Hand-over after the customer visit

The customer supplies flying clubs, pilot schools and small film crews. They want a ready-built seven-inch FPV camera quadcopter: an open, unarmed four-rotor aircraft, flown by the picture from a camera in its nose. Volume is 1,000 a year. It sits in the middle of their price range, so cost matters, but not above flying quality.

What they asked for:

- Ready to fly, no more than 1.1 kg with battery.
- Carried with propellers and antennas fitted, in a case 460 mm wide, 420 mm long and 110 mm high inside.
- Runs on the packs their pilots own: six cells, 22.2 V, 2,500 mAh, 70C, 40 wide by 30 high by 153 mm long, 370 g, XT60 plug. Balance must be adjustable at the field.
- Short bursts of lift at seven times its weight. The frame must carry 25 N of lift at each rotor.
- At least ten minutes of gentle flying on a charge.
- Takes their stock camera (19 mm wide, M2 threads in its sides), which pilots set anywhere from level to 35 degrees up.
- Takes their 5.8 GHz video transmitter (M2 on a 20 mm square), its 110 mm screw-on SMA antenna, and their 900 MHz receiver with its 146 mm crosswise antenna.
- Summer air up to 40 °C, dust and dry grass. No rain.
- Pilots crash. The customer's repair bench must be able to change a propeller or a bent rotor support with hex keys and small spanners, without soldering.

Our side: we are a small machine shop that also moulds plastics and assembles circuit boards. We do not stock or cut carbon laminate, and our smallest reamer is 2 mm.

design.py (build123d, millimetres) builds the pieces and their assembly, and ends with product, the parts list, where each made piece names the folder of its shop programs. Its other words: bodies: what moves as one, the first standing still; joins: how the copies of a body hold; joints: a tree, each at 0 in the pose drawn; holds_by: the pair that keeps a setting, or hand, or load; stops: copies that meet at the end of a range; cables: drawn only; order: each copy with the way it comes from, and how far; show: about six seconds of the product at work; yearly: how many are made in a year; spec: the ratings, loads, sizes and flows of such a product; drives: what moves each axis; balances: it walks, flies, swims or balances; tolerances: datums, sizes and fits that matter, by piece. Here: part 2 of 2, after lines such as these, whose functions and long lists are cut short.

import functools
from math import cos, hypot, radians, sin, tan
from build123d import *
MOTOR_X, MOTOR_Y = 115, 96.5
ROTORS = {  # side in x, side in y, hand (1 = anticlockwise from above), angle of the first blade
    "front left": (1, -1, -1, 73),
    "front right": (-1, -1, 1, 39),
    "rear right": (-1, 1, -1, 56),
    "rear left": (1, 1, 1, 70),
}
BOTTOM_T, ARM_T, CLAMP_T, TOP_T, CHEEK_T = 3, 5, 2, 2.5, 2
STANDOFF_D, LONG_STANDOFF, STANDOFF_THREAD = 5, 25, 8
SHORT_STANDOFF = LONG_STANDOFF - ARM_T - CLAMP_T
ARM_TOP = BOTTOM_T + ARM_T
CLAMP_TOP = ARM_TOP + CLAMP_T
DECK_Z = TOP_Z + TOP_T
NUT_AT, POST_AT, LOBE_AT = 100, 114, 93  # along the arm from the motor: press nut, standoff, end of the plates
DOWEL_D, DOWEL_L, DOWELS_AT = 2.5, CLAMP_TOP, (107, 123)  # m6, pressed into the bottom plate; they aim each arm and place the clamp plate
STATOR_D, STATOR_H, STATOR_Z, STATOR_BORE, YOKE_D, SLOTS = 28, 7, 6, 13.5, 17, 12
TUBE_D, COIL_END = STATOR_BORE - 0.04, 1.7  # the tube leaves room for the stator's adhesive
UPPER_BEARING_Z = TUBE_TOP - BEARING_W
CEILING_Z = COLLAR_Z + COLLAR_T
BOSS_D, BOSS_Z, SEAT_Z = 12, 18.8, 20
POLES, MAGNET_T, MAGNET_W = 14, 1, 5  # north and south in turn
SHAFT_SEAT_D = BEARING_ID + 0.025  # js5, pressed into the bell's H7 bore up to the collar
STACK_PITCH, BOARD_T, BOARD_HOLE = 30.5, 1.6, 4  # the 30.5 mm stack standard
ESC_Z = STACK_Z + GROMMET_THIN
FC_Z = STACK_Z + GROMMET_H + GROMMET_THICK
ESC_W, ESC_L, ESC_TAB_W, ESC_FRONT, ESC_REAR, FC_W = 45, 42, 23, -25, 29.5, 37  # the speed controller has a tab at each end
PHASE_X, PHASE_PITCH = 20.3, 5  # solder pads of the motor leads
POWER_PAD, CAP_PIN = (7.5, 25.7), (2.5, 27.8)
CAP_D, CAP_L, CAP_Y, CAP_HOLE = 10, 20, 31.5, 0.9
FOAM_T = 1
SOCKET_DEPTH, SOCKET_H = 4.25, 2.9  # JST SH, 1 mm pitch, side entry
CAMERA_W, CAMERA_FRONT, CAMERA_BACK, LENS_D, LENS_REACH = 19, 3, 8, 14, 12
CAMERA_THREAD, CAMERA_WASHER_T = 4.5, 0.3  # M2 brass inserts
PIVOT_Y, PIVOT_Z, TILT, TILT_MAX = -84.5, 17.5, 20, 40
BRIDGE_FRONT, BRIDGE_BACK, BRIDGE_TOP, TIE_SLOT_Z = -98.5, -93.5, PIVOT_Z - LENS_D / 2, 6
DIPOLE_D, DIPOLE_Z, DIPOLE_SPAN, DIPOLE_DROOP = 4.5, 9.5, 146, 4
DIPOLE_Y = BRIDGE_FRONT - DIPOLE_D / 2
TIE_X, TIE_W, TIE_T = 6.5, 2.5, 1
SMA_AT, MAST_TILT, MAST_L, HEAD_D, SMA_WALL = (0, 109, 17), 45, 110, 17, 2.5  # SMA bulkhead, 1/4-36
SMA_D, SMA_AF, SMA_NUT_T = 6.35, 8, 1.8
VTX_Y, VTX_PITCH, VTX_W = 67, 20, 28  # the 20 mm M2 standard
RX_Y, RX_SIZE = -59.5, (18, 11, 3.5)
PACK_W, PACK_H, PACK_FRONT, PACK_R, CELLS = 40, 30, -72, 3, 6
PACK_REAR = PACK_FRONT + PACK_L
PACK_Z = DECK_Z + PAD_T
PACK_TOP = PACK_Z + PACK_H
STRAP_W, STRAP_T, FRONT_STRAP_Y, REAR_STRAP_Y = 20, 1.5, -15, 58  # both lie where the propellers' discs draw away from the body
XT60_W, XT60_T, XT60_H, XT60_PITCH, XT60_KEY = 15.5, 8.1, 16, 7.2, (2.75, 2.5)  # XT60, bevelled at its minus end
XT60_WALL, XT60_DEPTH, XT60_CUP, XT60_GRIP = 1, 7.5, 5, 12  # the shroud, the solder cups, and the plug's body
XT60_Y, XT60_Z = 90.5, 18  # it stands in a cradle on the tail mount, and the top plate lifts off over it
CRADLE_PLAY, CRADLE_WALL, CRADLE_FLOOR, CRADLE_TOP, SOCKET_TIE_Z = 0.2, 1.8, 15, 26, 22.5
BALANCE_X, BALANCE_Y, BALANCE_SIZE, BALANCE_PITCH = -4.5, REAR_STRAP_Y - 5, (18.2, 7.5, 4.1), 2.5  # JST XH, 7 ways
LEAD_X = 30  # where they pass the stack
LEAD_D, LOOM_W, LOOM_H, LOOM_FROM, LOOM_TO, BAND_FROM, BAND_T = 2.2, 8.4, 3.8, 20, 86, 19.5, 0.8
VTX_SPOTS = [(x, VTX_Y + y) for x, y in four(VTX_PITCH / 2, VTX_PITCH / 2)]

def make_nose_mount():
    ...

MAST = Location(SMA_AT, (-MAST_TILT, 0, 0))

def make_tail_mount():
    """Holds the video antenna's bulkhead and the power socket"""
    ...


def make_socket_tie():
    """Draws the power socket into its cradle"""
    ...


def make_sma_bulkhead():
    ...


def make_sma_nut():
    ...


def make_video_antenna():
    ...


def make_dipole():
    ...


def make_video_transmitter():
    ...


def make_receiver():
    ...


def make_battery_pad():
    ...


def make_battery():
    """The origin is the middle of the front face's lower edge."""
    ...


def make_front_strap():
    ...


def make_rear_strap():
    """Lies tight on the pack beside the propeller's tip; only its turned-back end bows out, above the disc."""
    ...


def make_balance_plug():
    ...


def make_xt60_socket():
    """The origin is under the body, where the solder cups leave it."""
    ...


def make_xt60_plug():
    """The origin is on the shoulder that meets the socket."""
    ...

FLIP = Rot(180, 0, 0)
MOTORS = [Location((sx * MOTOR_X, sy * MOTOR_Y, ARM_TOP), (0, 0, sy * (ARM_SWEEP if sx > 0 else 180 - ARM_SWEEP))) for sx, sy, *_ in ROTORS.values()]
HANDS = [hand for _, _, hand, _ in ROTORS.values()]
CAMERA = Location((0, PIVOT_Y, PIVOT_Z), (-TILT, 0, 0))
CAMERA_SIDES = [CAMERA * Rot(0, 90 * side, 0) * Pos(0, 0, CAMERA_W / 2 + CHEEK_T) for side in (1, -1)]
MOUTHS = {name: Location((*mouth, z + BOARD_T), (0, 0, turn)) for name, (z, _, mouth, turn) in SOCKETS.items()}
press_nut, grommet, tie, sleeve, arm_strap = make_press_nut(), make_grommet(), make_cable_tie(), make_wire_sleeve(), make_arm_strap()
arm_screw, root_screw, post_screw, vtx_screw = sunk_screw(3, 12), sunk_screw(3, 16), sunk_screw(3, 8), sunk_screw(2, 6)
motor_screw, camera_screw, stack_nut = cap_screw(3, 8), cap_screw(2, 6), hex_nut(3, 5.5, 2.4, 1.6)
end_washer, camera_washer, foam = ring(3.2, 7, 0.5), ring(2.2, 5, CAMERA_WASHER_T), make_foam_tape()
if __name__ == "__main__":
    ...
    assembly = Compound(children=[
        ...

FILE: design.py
        *[at * Pos(0, 0, CAMERA_WASHER_T) * camera_screw for at in CAMERA_SIDES],  # Camera screw
        Location((0, 0, 0)) * make_nose_mount(),  # Nose mount-1
        Location((0, DIPOLE_Y, DIPOLE_Z)) * make_dipole(),  # Dipole-1
        *[Pos(side * TIE_X, 0, 0) * tie for side in (1, -1)],  # Cable tie
        Location((0, RX_Y, BOTTOM_T)) * foam,  # Foam tape-1
        Location((0, CAP_Y + 5, CLAMP_TOP), (0, 0, 90)) * foam,  # Foam tape-2
        Location((0, RX_Y, BOTTOM_T + FOAM_T)) * make_receiver(),  # Receiver-1
        Location((0, VTX_Y, BOTTOM_T)) * make_video_transmitter(),  # Video transmitter-1
        *[Pos(*p, 0) * FLIP * vtx_screw for p in VTX_SPOTS],  # Transmitter screw
        Location((0, 0, 0)) * make_tail_mount(),  # Tail mount-1
        MAST * make_sma_bulkhead(),  # SMA bulkhead-1
        MAST * make_sma_nut(),  # SMA nut-1
        MAST * make_video_antenna(),  # Video antenna-1
        Location((0, XT60_Y, XT60_Z)) * make_xt60_socket(),  # Power socket-1
        Location((0, XT60_Y, SOCKET_TIE_Z)) * make_socket_tie(),  # Socket tie-1
        Location((0, XT60_Y, XT60_Z + XT60_H)) * make_xt60_plug(),  # Battery plug-1
        Location((0, 0, DECK_Z)) * make_battery_pad(),  # Battery pad-1
        Location((0, PACK_FRONT, PACK_Z)) * make_battery(),  # Battery-1
        Location((BALANCE_X, BALANCE_Y, PACK_TOP)) * make_balance_plug(),  # Balance plug-1
        Location((0, FRONT_STRAP_Y, 0)) * make_front_strap(),  # Front strap-1
        Location((0, REAR_STRAP_Y, 0)) * make_rear_strap(),  # Rear strap-1
    ])


# ---- Product ----

def copies(name, last, first=1):
    return [f"{name}-{k}" for k in range(first, last + 1)]


def made(folder, material, finish, **more):
    return {"folder": folder, "material": material, "finish": finish, **more}


def bought(name, material, finish, grams, **more):
    return {"bought": name, "material": material, "finish": finish, "grams": grams, **more}


def thread(d, pitch, start, end, male=False):
    return {"male": male, "d": d, "pitch": pitch, "from": list(start), "to": list(end)}


def magnets(k):
    return copies("Magnet", POLES * k, POLES * (k - 1) + 1)


def propeller_of(k):
    return f"Propeller {'CCW' if HANDS[k - 1] > 0 else 'CW'}-{(k + 1) // 2}"


def rotor_of(k):
    names = ("Motor shaft", "Bell", "Flux ring", "Shim", "O-ring", "Shaft washer", "Shaft screw", "Propeller nut", "Bearing inner ring")
    return [f"{name}-{k}" for name in names] + [f"Bearing inner ring-{k + 4}", propeller_of(k), *magnets(k)]


def motor_joins(k):
    return [[f"Stator core-{k}", f"Motor base-{k}", "glue"], [f"Motor shaft-{k}", f"Bell-{k}", "press"], [f"Flux ring-{k}", f"Bell-{k}", "glue"],
            *[[f"Bearing outer ring-{n}", f"Motor base-{k}", "press"] for n in (k, k + 4)],
            *[[magnet, f"Flux ring-{k}", "glue"] for magnet in magnets(k)],
            [f"Shaft screw-{k}", f"Motor shaft-{k}", "glue"], *[[name, f"Motor base-{k}", "glue"] for name in copies("Motor screw", 4 * k, 4 * k - 3)],
            [f"Arm strap-{k}", f"Arm-{k}", "tie"], [f"Arm strap-{k}", f"Wire sleeve-{k}", "tie"]]


def put(names, way=(0, 0, 1), travel=40):
    return {"put": [names] if isinstance(names, str) else names, "from": list(way), "travel": travel}


def wound(names, how="wound"):
    return {"put": [names] if isinstance(names, str) else names, "in_place": how}


BELOW = (0, 0, -1)
ALONG_MAST = (0, sin(radians(MAST_TILT)), cos(radians(MAST_TILT)))


def motor_steps(k):
    # Each magnet slides into a notch of its own. Once the glue has cured, the rotor is spun and balanced in two planes, to 3 mg at the rim,
    # with dabs of epoxy putty inside the bell; the putty is not drawn
    rotor = [{"put": [f"Bell-{k}"]}, put(f"Motor shaft-{k}", BELOW), put(f"Flux ring-{k}", BELOW), put(magnets(k), BELOW),
             put(f"O-ring-{k}", BELOW), put(f"Shim-{k}", BELOW)]
    motor = [{"put": [f"Motor base-{k}"]}, put([f"Bearing outer ring-{k}", f"Bearing inner ring-{k}"], BELOW),
             put([f"Bearing outer ring-{k + 4}", f"Bearing inner ring-{k + 4}"]), put([f"Stator core-{k}", f"Stator winding-{k}"]),
             put(f"@rotor {k}"), put(f"Shaft washer-{k}", BELOW), put(f"Shaft screw-{k}", BELOW)]
    return [{"group": f"rotor {k}", "steps": rotor}, {"group": f"motor {k}", "steps": motor}, put(f"@motor {k}")]


def facing(place, point, way):
    """A point and a direction in a piece's coordinates, as a cable's station on the frame."""
    at = (place * Pos(*point)).position
    return ["frame", list(at), list((place * Pos(*(Vector(point) + Vector(way)))).position - at)]


def via(point, way, body="frame"):
    return [body, list(point), list(way)]


def at_plug(name, way):
    """A cable's end at the back of a plug; way 1 leaves it, -1 enters it."""
    return facing(MOUTHS[name], (0, -2, SOCKET_H / 2), (0, -way, 0))


def ribbon(finishes, stations, across=None, d=0.8, pitch=1):
    """Cores side by side at their plug's pitch, lying flat along the stations."""
    def beside(body, point, way, shift):
        return via(Vector(point) + Vector(across or Vector(0, 0, 1).cross(Vector(way))).normalized() * shift, way, body)

    return [{"d": d, "finish": f"{colour} rubber", "through": [beside(*station, pitch * (k - (len(finishes) - 1) / 2)) for station in stations]}
            for k, colour in enumerate(finishes)]


def loop(x, y, z, radius):
    """Stations of a half turn about (y, z): forward along its foot, up, and back along its crown."""
    return [via((x, y - radius * sin(a), z - radius * cos(a)), (0, -cos(a), sin(a))) for a in map(radians, range(0, 181, 45))]


def motor_lead(k, lane):
    """Lane -1, 0 or 1 of motor k, from the winding through the sleeve and over the arm's nut to its pad; lane 1 lies nearest the body."""
    sx, sy, *_ = list(ROTORS.values())[k - 1]
    at, across = MOTORS[k - 1], lane * sx * sy * (LEAD_D + 0.05)
    out, row, z = LEAD_X - lane * (LEAD_D + 0.1), (1.5 + lane) * PHASE_PITCH, ESC_Z + BOARD_T + LEAD_D / 2
    return {"d": LEAD_D, "finish": "black rubber", "through": [
        facing(at, (-11, across, STATOR_Z - COIL_END - 0.3), (-1, 0, -0.4)), facing(at, (-LOOM_FROM + 1, across, LOOM_H / 2), (-1, 0, 0)),
        facing(at, (-LOOM_TO, across, LOOM_H / 2), (-1, 0, 0)), facing(at, (3 - LOBE_AT, across, CLAMP_T + LEAD_D), (-1, 0, 0.3)),
        via((sx * out, sy * 37, z - 1.5), (0, -sy, 0)), via((sx * out, sy * (row + out - PHASE_X), z), (0, -sy, 0)), via((sx * PHASE_X, sy * row, z), (-sx, 0, 0))]}


def pack_lead(side, over, finish):
    """Finely stranded silicone wire: from the pack forward under the rear strap, and back over it to the plug."""
    z, radius, pin = PACK_TOP + 2.3, 9, side * XT60_PITCH / 2
    return {"d": 4.5, "finish": finish, "through": [
        via((over, PACK_REAR - 2, z - 0.6), (0, -1, 0.15)), *loop(over, REAR_STRAP_Y - 9, z + radius, radius),
        via(((over + pin) / 2, PACK_REAR - 3, z + 12.5), (-0.3, 1, -0.6)), via((pin, XT60_Y, PACK_TOP - 5), (0, 0, -1)),
        via((pin, XT60_Y, XT60_Z + XT60_H + XT60_GRIP), (0, 0, -1))]}


def power_lead(side, finish):
    """Bows outward, so that the speed controller floats on its grommets."""
    z, cup = ESC_Z + BOARD_T + 2.25, XT60_Z - XT60_CUP / 2
    return {"d": 4.5, "finish": finish, "through": [
        via((side * XT60_PITCH / 2, XT60_Y - 2.25, cup), (0, -1, 0)), via((side * 12.5, 62, z + 3), (0, -1, 0)),
        via((side * 8, 36, z), (0, -1, 0)), via((side * POWER_PAD[0], POWER_PAD[1], z), (0, -1, 0))]}


ARM_STOCK, PLATE_STOCK = "aluminium 7075-T6", "aluminium 6061-T6"
FRAME_BLACK, BLACK = "#1c1d20 anodised aluminium", "black plastic"
EACH = range(1, 5)
STATOR = "wound stator 2807, 12 slots, 1300 KV, 22.2 V, 42 A burst"
PACK = "LiPo battery pack 6S 22.2 V 2500 mAh 70C, with its balance lead"
CAMERA_UNIT = "FPV camera 19 mm, 5 V 0.6 W"
SIGNAL_CORES = ["red", "black", "yellow", "white"]

product = {
    "name": "Seven-inch FPV camera quadcopter",
    "yearly": 1000,
    "pieces": {
        "Bottom plate": made("bottom_plate", PLATE_STOCK, FRAME_BLACK),
        "Arm": made("arm", ARM_STOCK, FRAME_BLACK),
        "Clamp plate": made("clamp_plate", PLATE_STOCK, FRAME_BLACK),
        "Top plate": made("top_plate", PLATE_STOCK, FRAME_BLACK),
        "Camera plate": made("camera_plate", PLATE_STOCK, FRAME_BLACK),
        "Long standoff": made("long_standoff", "aluminium 6061-T6", "aluminium", threads=[
            thread(3, 0.5, (0, 0, 0), (0, 0, STANDOFF_THREAD)), thread(3, 0.5, (0, 0, LONG_STANDOFF), (0, 0, LONG_STANDOFF - STANDOFF_THREAD))]),
        "Short standoff": made("short_standoff", "aluminium 6061-T6", "aluminium", threads=[
            thread(3, 0.5, (0, 0, 0), (0, 0, STANDOFF_THREAD)), thread(3, 0.5, (0, 0, SHORT_STANDOFF), (0, 0, SHORT_STANDOFF - STANDOFF_THREAD))]),
        "Motor base": made("motor_base", "aluminium 7075-T6", "#2b2927 anodised aluminium"),
        "Bell": made("bell", "aluminium 7075-T6", "#4a4650 anodised aluminium"),
        "Flux ring": made("flux_ring", "mild steel S235", "#6b665c nickel steel"),
        "Motor shaft": made("motor_shaft", "stainless steel 420", "stainless steel"),
        "Propeller CW": made("propeller_cw", "PA6-GF30", "#f5404a plastic"),
        "Propeller CCW": made("propeller_ccw", "PA6-GF30", "#f5404a plastic"),
        "Nose mount": made("nose_mount", "PA12", BLACK),
        "Tail mount": made("tail_mount", "PA12", BLACK),
        "Battery pad": made("battery_pad", "rubber", "black rubber"),
        "Speed controller": made("speed_controller", "FR4", BLACK),
        "Flight controller": made("flight_controller", "FR4", "#1c3f94 plastic"),
        # Core and winding are bought as one unit; its laminations and turns are drawn solid
        "Stator core": bought(STATOR, "electrical steel", "#3c5a48 paint", 15),
        "Stator winding": bought(STATOR, "copper", "copper", 9),
        "Magnet": bought(f"arc magnet N52H {MAGNET_W} x {STATOR_H} x {MAGNET_T}", "neodymium", "nickel", 0.26),
        "Bearing outer ring": {"bought": "BEARING 685"},
        "Bearing inner ring": {"bought": "BEARING 685"},
        "Shim": bought("shim washer 5 x 7 x 0.3", "brass", "brass", 0.05),
        "O-ring": {"bought": "ORING 5x1"},
        "Shaft washer": {"bought": "ISO7089 M3"},
        "Shaft screw": {"bought": "ISO7380 M3x4"},
        "Propeller nut": bought("flanged nylon-insert lock nut M5", "steel", "zinc steel", 1.8, threads=[thread(5, 0.8, (0, 0, 0), (0, 0, 4.8))]),
        "Press nut": {"bought": "CLINCH M3"},
        "Dowel": {"bought": f"ISO2338 {DOWEL_D}x{DOWEL_L}"},
        # The frame's screws carry a nylon locking patch
        "Arm screw": {"bought": "ISO10642 M3x12", "finish": "blackened steel"},
        "Root screw": {"bought": "ISO10642 M3x16", "finish": "blackened steel"},
        "Standoff screw": {"bought": "ISO10642 M3x8", "finish": "blackened steel"},
        "Top screw": {"bought": "ISO7380 M3x8", "finish": "blackened steel"},
        "Motor screw": {"bought": "ISO4762 M3x8", "finish": "blackened steel"},
        "Stack screw": {"bought": "ISO7380 M3x18", "finish": "blackened steel"},
        "Stack nut": {"bought": "ISO10511 M3"},
        "Camera screw": {"bought": "ISO4762 M2x6"},
        "Camera washer": {"bought": "ISO7089 M2"},
        "Transmitter screw": {"bought": "ISO10642 M2x6", "finish": "blackened steel"},
        "Grommet": bought("silicone grommet M3 for a 4 mm hole", "silicone", "#2d5fd0 rubber", 0.1),
        "Wire sleeve": bought("braided sleeving 6 mm", "fabric", "#26282e fabric", 0.4),
        "Arm strap": bought("thin woven hook-and-loop strap 20 x 60", "fabric", "#202024 fabric", 0.5),
        "Capacitor": bought("electrolytic capacitor 1000 uF 35 V, low ESR", "aluminium", BLACK, 2.8),
        "Harness socket": bought("JST SH socket SM08B-SRSS-TB", "PA6", "white plastic", 0.2),
        "Harness plug": bought("JST SH plug SHR-08V-S", "PA6", "white plastic", 0.1),
        "Signal socket": bought("JST SH socket SM04B-SRSS-TB", "PA6", "white plastic", 0.1),
        "Signal plug": bought("JST SH plug SHR-04V-S", "PA6", "white plastic", 0.05),
        "Video socket": bought("JST SH socket SM05B-SRSS-TB", "PA6", "white plastic", 0.12),
        "Video plug": bought("JST SH plug SHR-05V-S", "PA6", "white plastic", 0.06),
        "USB socket": bought("USB-C receptacle USB4110", "stainless steel", "stainless steel", 0.6),
        "Camera": bought(CAMERA_UNIT, "ABS", BLACK, 7, threads=[
            thread(2, 0.4, (side * CAMERA_W / 2, 0, 0), (side * (CAMERA_W / 2 - CAMERA_THREAD), 0, 0)) for side in (1, -1)]),
        "Camera glass": bought(CAMERA_UNIT, "glass", "#20243c glass", 0.5),
        "Dipole": bought("T dipole antenna 900 MHz with coax", "TPU", BLACK, 3.5),
        "Cable tie": bought("cable tie 2.5 x 100", "PA6", "#f03a30 plastic", 0.15),
        "Foam tape": bought("double-sided foam tape 1 mm", "foam", "grey foam", 0.05),
        "Receiver": bought("radio control receiver module 900 MHz, 5 V 0.5 W", "FR4", BLACK, 1.5),
        "Video transmitter": bought("video transmitter module 5.8 GHz, 9 V 3 W, with heat sink", "aluminium", "aluminium", 9, threads=[
            thread(2, 0.4, (x, y - VTX_Y, 0), (x, y - VTX_Y, 4.5)) for x, y in VTX_SPOTS]),
        "SMA bulkhead": bought("SMA bulkhead jack with MMCX pigtail", "brass", "gold", 2.5, threads=[thread(SMA_D, 0.706, (0, 0, 7), (0, 0, -SMA_WALL), True)]),
        "SMA nut": bought("SMA nut 1/4-36", "brass", "gold", 0.4, threads=[thread(SMA_D, 0.706, (0, 0, 0), (0, 0, SMA_NUT_T))]),
        "Video antenna": bought("omnidirectional antenna 5.8 GHz, SMA", "ABS", "#24262b plastic", 8, threads=[thread(SMA_D, 0.706, (0, 0, 2.5), (0, 0, 7))]),
        "Power socket": bought("XT60-M in-line connector 60 A, 180 A burst", "PA6", "yellow plastic", 3.5),
        "Socket tie": bought("cable tie 2.5 x 100", "PA6", BLACK, 0.15),
        "Battery plug": bought("XT60H-F plug 60 A, 180 A burst", "PA6", "yellow plastic", 4),
        "Battery": bought(PACK, "lithium polymer", "#aab5d8 plastic", 370),
        "Balance plug": bought(PACK, "PA6", "white plastic", 0.5),
        "Front strap": bought("woven hook-and-loop battery strap 20 x 220", "fabric", "#3a3a40 fabric", 5),
        "Rear strap": bought("hook-and-loop battery strap 20 x 250", "fabric", "#1e1c20 fabric", 6),
    },
    "bodies": {
        "frame": ["Bottom plate-1"],
        **{f"{name} rotor": rotor_of(k) for k, name in enumerate(ROTORS, 1)},
        "camera": ["Camera-1", "Camera glass-1", *copies("Camera screw", 2), *copies("Camera washer", 2)],
    },
    "joins": [
        *[join for k in EACH for join in motor_joins(k)],
        *[[nut, "Clamp plate-1", "press"] for nut in copies("Press nut", 8)],  # the plate flows into their undercut and serrations
        *[[pin, "Bottom plate-1", "press"] for pin in copies("Dowel", 8)],
        *[[f"Long standoff-{k}", "Nose mount-1" if k < 3 else "Tail mount-1", "press"] for k in EACH],
        *[[f"Grommet-{k}", "Speed controller-1" if k < 5 else "Flight controller-1", "snap"] for k in range(1, 9)],
        *[[name, "Camera-1", "glue"] for name in copies("Camera screw", 2)],  # removable threadlocker
        ["Capacitor-1", "Speed controller-1", "solder"],
        ["Harness socket-1", "Speed controller-1", "solder"],
        *[[name, "Flight controller-1", "solder"] for name in ["Harness socket-2", "USB socket-1", "Video socket-1", *copies("Signal socket", 2)]],
        # Plugs are held by their sprung contacts and friction ribs, and pull out by hand
        *[[f"Harness plug-{k}", f"Harness socket-{k}", "press"] for k in (1, 2)],
        *[[f"Signal plug-{k}", f"Signal socket-{k}", "press"] for k in (1, 2)],
        ["Video plug-1", "Video socket-1", "press"],
        ["Battery plug-1", "Power socket-1", "press"],
        ["Foam tape-1", "Bottom plate-1", "glue"], ["Receiver-1", "Foam tape-1", "glue"], ["Battery pad-1", "Top plate-1", "glue"],
        ["Foam tape-2", "Clamp plate-1", "glue"], ["Capacitor-1", "Foam tape-2", "glue"],
        *[[tie, held, "tie"] for tie in copies("Cable tie", 2) for held in ("Dipole-1", "Nose mount-1")],
        ["Socket tie-1", "Power socket-1", "tie"], ["Socket tie-1", "Tail mount-1", "tie"],
        # The straps close by hook and loop through a buckle
        *[[strap, held, "tie"] for strap in ("Front strap-1", "Rear strap-1") for held in ("Battery-1", "Top plate-1")],
    ],
    "joints": [
        *[{"name": name, "type": "hinge", "on": "frame", "moves": f"{name} rotor", "at": [sx * MOTOR_X, sy * MOTOR_Y, ARM_TOP + UPPER_BEARING_Z], "axis": [0, 0, hand]}
          for name, (sx, sy, hand, _) in ROTORS.items()],
        {"name": "camera tilt", "type": "hinge", "on": "frame", "moves": "camera", "at": [0, PIVOT_Y, PIVOT_Z], "axis": [-1, 0, 0],
         "range": [-TILT, TILT_MAX - TILT], "holds_by": ["Camera-1", "Camera plate-1"]},  # the side screws clamp the plates to it; a firm thumb turns it
    ],
    "stops": [{"joint": "camera tilt", "at": -TILT, "between": ["Camera-1", "Nose mount-1"]},
              {"joint": "camera tilt", "at": TILT_MAX - TILT, "between": ["Camera-1", "Top plate-1"]}],
    # 1300 rpm a volt is 7.3 mN m an ampere: 0.15 N m at 20 A, 0.3 N m at the 42 A burst, which turns the propeller at 21,500 rpm for 23 N.
    # Hovering takes 2.4 N and 0.03 N m a rotor. The propellers run unguarded
    "drives": [{"joint": name, "by": [f"Stator core-{k}", f"Flux ring-{k}"], "rated": 0.15, "peak": 0.3, "speed": 21500 * 6} for k, name in enumerate(ROTORS, 1)],
    "balances": True,  # it flies
    # Rails
    #   22.2 V (25.2 V full): pack, XT60 (60 A), two 12 AWG leads, speed controller with its electrolytic, 26 ceramics and a surge clamp
    #     6 A in hover; 48 A at the rated torque, where each motor takes 13 V (15,200 rpm) and so draws its 20 A for 0.6 of each period; 168 A for seconds
    #     As is usual on such aircraft, the pack has no fuse or cut-off: the flight controller measures voltage and current for the pilot's display
    #   22.2 V, 1 A: from the speed controller through the harness to the flight controller's two converters
    #   10 V and 3.3 V, on the speed controller: gate drivers and their processors
    #   5 V, 0.4 A used of the sockets' 1 A: camera, receiver, and the 3.3 V regulator of processor, gyro, barometer, memory and overlay chip
    #   9 V, 0.35 A used of the socket's 1 A: video transmitter
    # Loads and signals
    #   each motor: three half bridges of 1.2 milliohm switches on the speed controller, three 18 AWG leads; position from back-EMF, braked electrically
    #     The board loses 8 W at the rated torque (about 35 K over the air) and 35 W in a burst (3 K a second); its processors cut back when it is hot
    #   harness, 8 ways: pack voltage, ground, current signal, a telemetry way that this speed controller leaves free, four motor commands
    #   camera, 4 ways: 5 V, ground, video, menu; receiver, 4 ways: 5 V, ground, serial in and out, and its coax to the dipole
    #   video transmitter, 5 ways: 9 V, ground, video, control, signal ground, and its coax to the bulkhead
    #   stopping, through the boards' firmware: the radio's enable switch, or loss of its link; pulling the XT60 isolates everything
    "cables": [
        *[motor_lead(k, lane) for k in EACH for lane in (-1, 0, 1)],
        pack_lead(-1, 8.8, "#f5453f rubber"), pack_lead(1, 13.4, "black rubber"),
        power_lead(-1, "#f5453f rubber"), power_lead(1, "black rubber"),
        *ribbon(["black"] * CELLS + ["red"], [via((BALANCE_X, PACK_REAR - 2, PACK_TOP), (0, -1, 0.4)),  # the balance lead
                                              via((BALANCE_X, BALANCE_Y + BALANCE_SIZE[1] / 2, PACK_TOP + BALANCE_SIZE[2] / 2), (0, -1, 0))], d=1.2, pitch=BALANCE_PITCH),
        *ribbon(["red", "black"] + ["white"] * 6, [at_plug("esc", 1), *loop(-4, ESC_FRONT - 3, (ESC_Z + FC_Z + SOCKET_H) / 2 + BOARD_T, (FC_Z - ESC_Z) / 2),
                                                   at_plug("stack", -1)], across=(1, 0, 0)),
        *ribbon(SIGNAL_CORES, [at_plug("camera", 1), via((6.5, -38, 20), (0, -1, -0.2)), via((4, -58, 12), (-0.2, -1, 0)),
                               ["camera", *facing(CAMERA, (0, CAMERA_BACK, 3), (0, -1, 0))[1:]]]),
        *ribbon(SIGNAL_CORES, [at_plug("receiver", 1), via((-25, -7, 22.3), (0, -1, 0)), via((-21.5, -22, 21), (0.6, -1, -0.1)),
                               via((-8, -38, 15.5), (0.4, -1, -0.3)), via((-4, RX_Y + RX_SIZE[1] / 2, BOTTOM_T + FOAM_T + 2.5), (0, -1, -0.7))]),
        *ribbon(SIGNAL_CORES + ["black"], [at_plug("video", 1), via((0, 48, 22.5), (0, 1, 0)), via((0, 57, 17.5), (0, 0.6, -1)), via((0, 60, BOTTOM_T + 8), (0, 0.3, -1))]),
        {"d": 1.1, "finish": "black rubber", "through": [  # the dipole's coax
            via((0, BRIDGE_FRONT - 0.5, 8), (0, 1, -0.2)), via((0, BRIDGE_BACK, 6.9), (0, 1, -0.3)), via((0, -83, 3.6), (0, 1, 0)),
            via((0, RX_Y - RX_SIZE[1] / 2, BOTTOM_T + FOAM_T + 1.5), (0, 1, 0))]},
        {"d": 1.8, "finish": "black rubber", "through": [  # the bulkhead's pigtail
            via((0, VTX_Y + VTX_W / 2, BOTTOM_T + 3.5), (0, 1, 0)), via((0, 94, 4.6), (0, 1, 0)), facing(MAST, (0, 0, -9), (0, 0, 1))]},
    ],

    "order": [
        {"put": ["Bottom plate-1"]}, put(copies("Dowel", 8)), *[put(name) for name in copies("Arm", 4)],
        {"group": "clamp", "steps": [{"put": ["Clamp plate-1"]}, put(copies("Press nut", 8)), put(copies("Stack screw", 4), BELOW)]},
        put("@clamp"), put(copies("Arm screw", 4), BELOW),
        *[step for k in EACH for step in (put(f"Short standoff-{k}"), put(f"Root screw-{k}", BELOW))],
        *[step for k in EACH for step in (put(f"Long standoff-{k}"), put(f"Standoff screw-{k}", BELOW))],
        *[step for k in EACH for step in motor_steps(k)],
        put(copies("Motor screw", 16), BELOW), put(copies("Wire sleeve", 4)), wound(copies("Arm strap", 4)),  # the sleeves slide over the leads first
        {"group": "speed controller", "steps": [{"put": ["Speed controller-1"]}, put("Harness socket-1"), put("Capacitor-1"), put(copies("Grommet", 4))]},
        put("Foam tape-2"), put("@speed controller"), put("Harness plug-1", (0, -1, 0), 6),  # the motor and power leads are soldered on now
        {"group": "flight controller", "steps": [{"put": ["Flight controller-1"]}, put(["Harness socket-2", "USB socket-1", "Video socket-1", *copies("Signal socket", 2)]),
                                                 put(copies("Grommet", 8, 5))]},
        put("@flight controller"), put(copies("Stack nut", 4)),
        put("Foam tape-1"), put("Receiver-1"), put("Video transmitter-1"), put(copies("Transmitter screw", 4), BELOW),
        {"group": "nose", "steps": [{"put": ["Nose mount-1"]}, put("Dipole-1", (0, -1, 0)), wound(copies("Cable tie", 2), "tied")]}, put("@nose"),
        {"group": "tail", "steps": [{"put": ["Tail mount-1"]}, put("SMA bulkhead-1", [-v for v in ALONG_MAST]), put("SMA nut-1", ALONG_MAST)]}, put("@tail"),
        put("Power socket-1"), wound("Socket tie-1", "tied"),  # it hangs on the power leads, soldered to them on the bench
        put(copies("Camera plate", 2)), put(["Camera-1", "Camera glass-1"]),
        put("Camera washer-1", (1, 0, 0), 3), put("Camera screw-1", (1, 0, 0), 15), put("Camera washer-2", (-1, 0, 0), 3), put("Camera screw-2", (-1, 0, 0), 15),
        put(["Harness plug-2", "Signal plug-1"], (0, -1, 0), 6), put("Signal plug-2", (-1, 0, 0), 6), put("Video plug-1", (0, 1, 0), 6),
        {"group": "lid", "steps": [{"put": ["Top plate-1"]}, put("Battery pad-1")]},
        put("@lid"), put(copies("Top screw", 4) + copies("Standoff screw", 8, 5)), put("Video antenna-1", ALONG_MAST),
        put([propeller_of(k) for k in EACH]), put(copies("Propeller nut", 4)),
        put(["Battery-1", "Balance plug-1"]), wound(["Front strap-1", "Rear strap-1"]), put("Battery plug-1"),
    ],
    "show": [
        {"move": {"camera tilt": -TILT}, "seconds": 0.6},
        {"move": {"camera tilt": TILT_MAX - TILT}, "seconds": 0.9},
        {"move": {name: 360 for name in ROTORS}, "seconds": 1.5},
        {"move": {**{name: 3240 for name in ROTORS}, "camera tilt": 0}, "seconds": 3, "steady": True},
    ],
    "tolerances": {"Motor shaft": {"features": [{"at": [SHAFT_SEAT_D / 2, 0, (CEILING_Z + SEAT_Z) / 2], "size": "js5"}]}},
    "spec": {
        "grams": 870,
        "volts": 22.2,
        "loads": [{"on": f"Arm-{k}", "newtons": 25, "way": [0, 0, 1], "at": [sx * MOTOR_X, sy * MOTOR_Y, ARM_TOP]}  # peak thrust
                  for k, (sx, sy, *_) in enumerate(ROTORS.values(), 1)],
    },
}
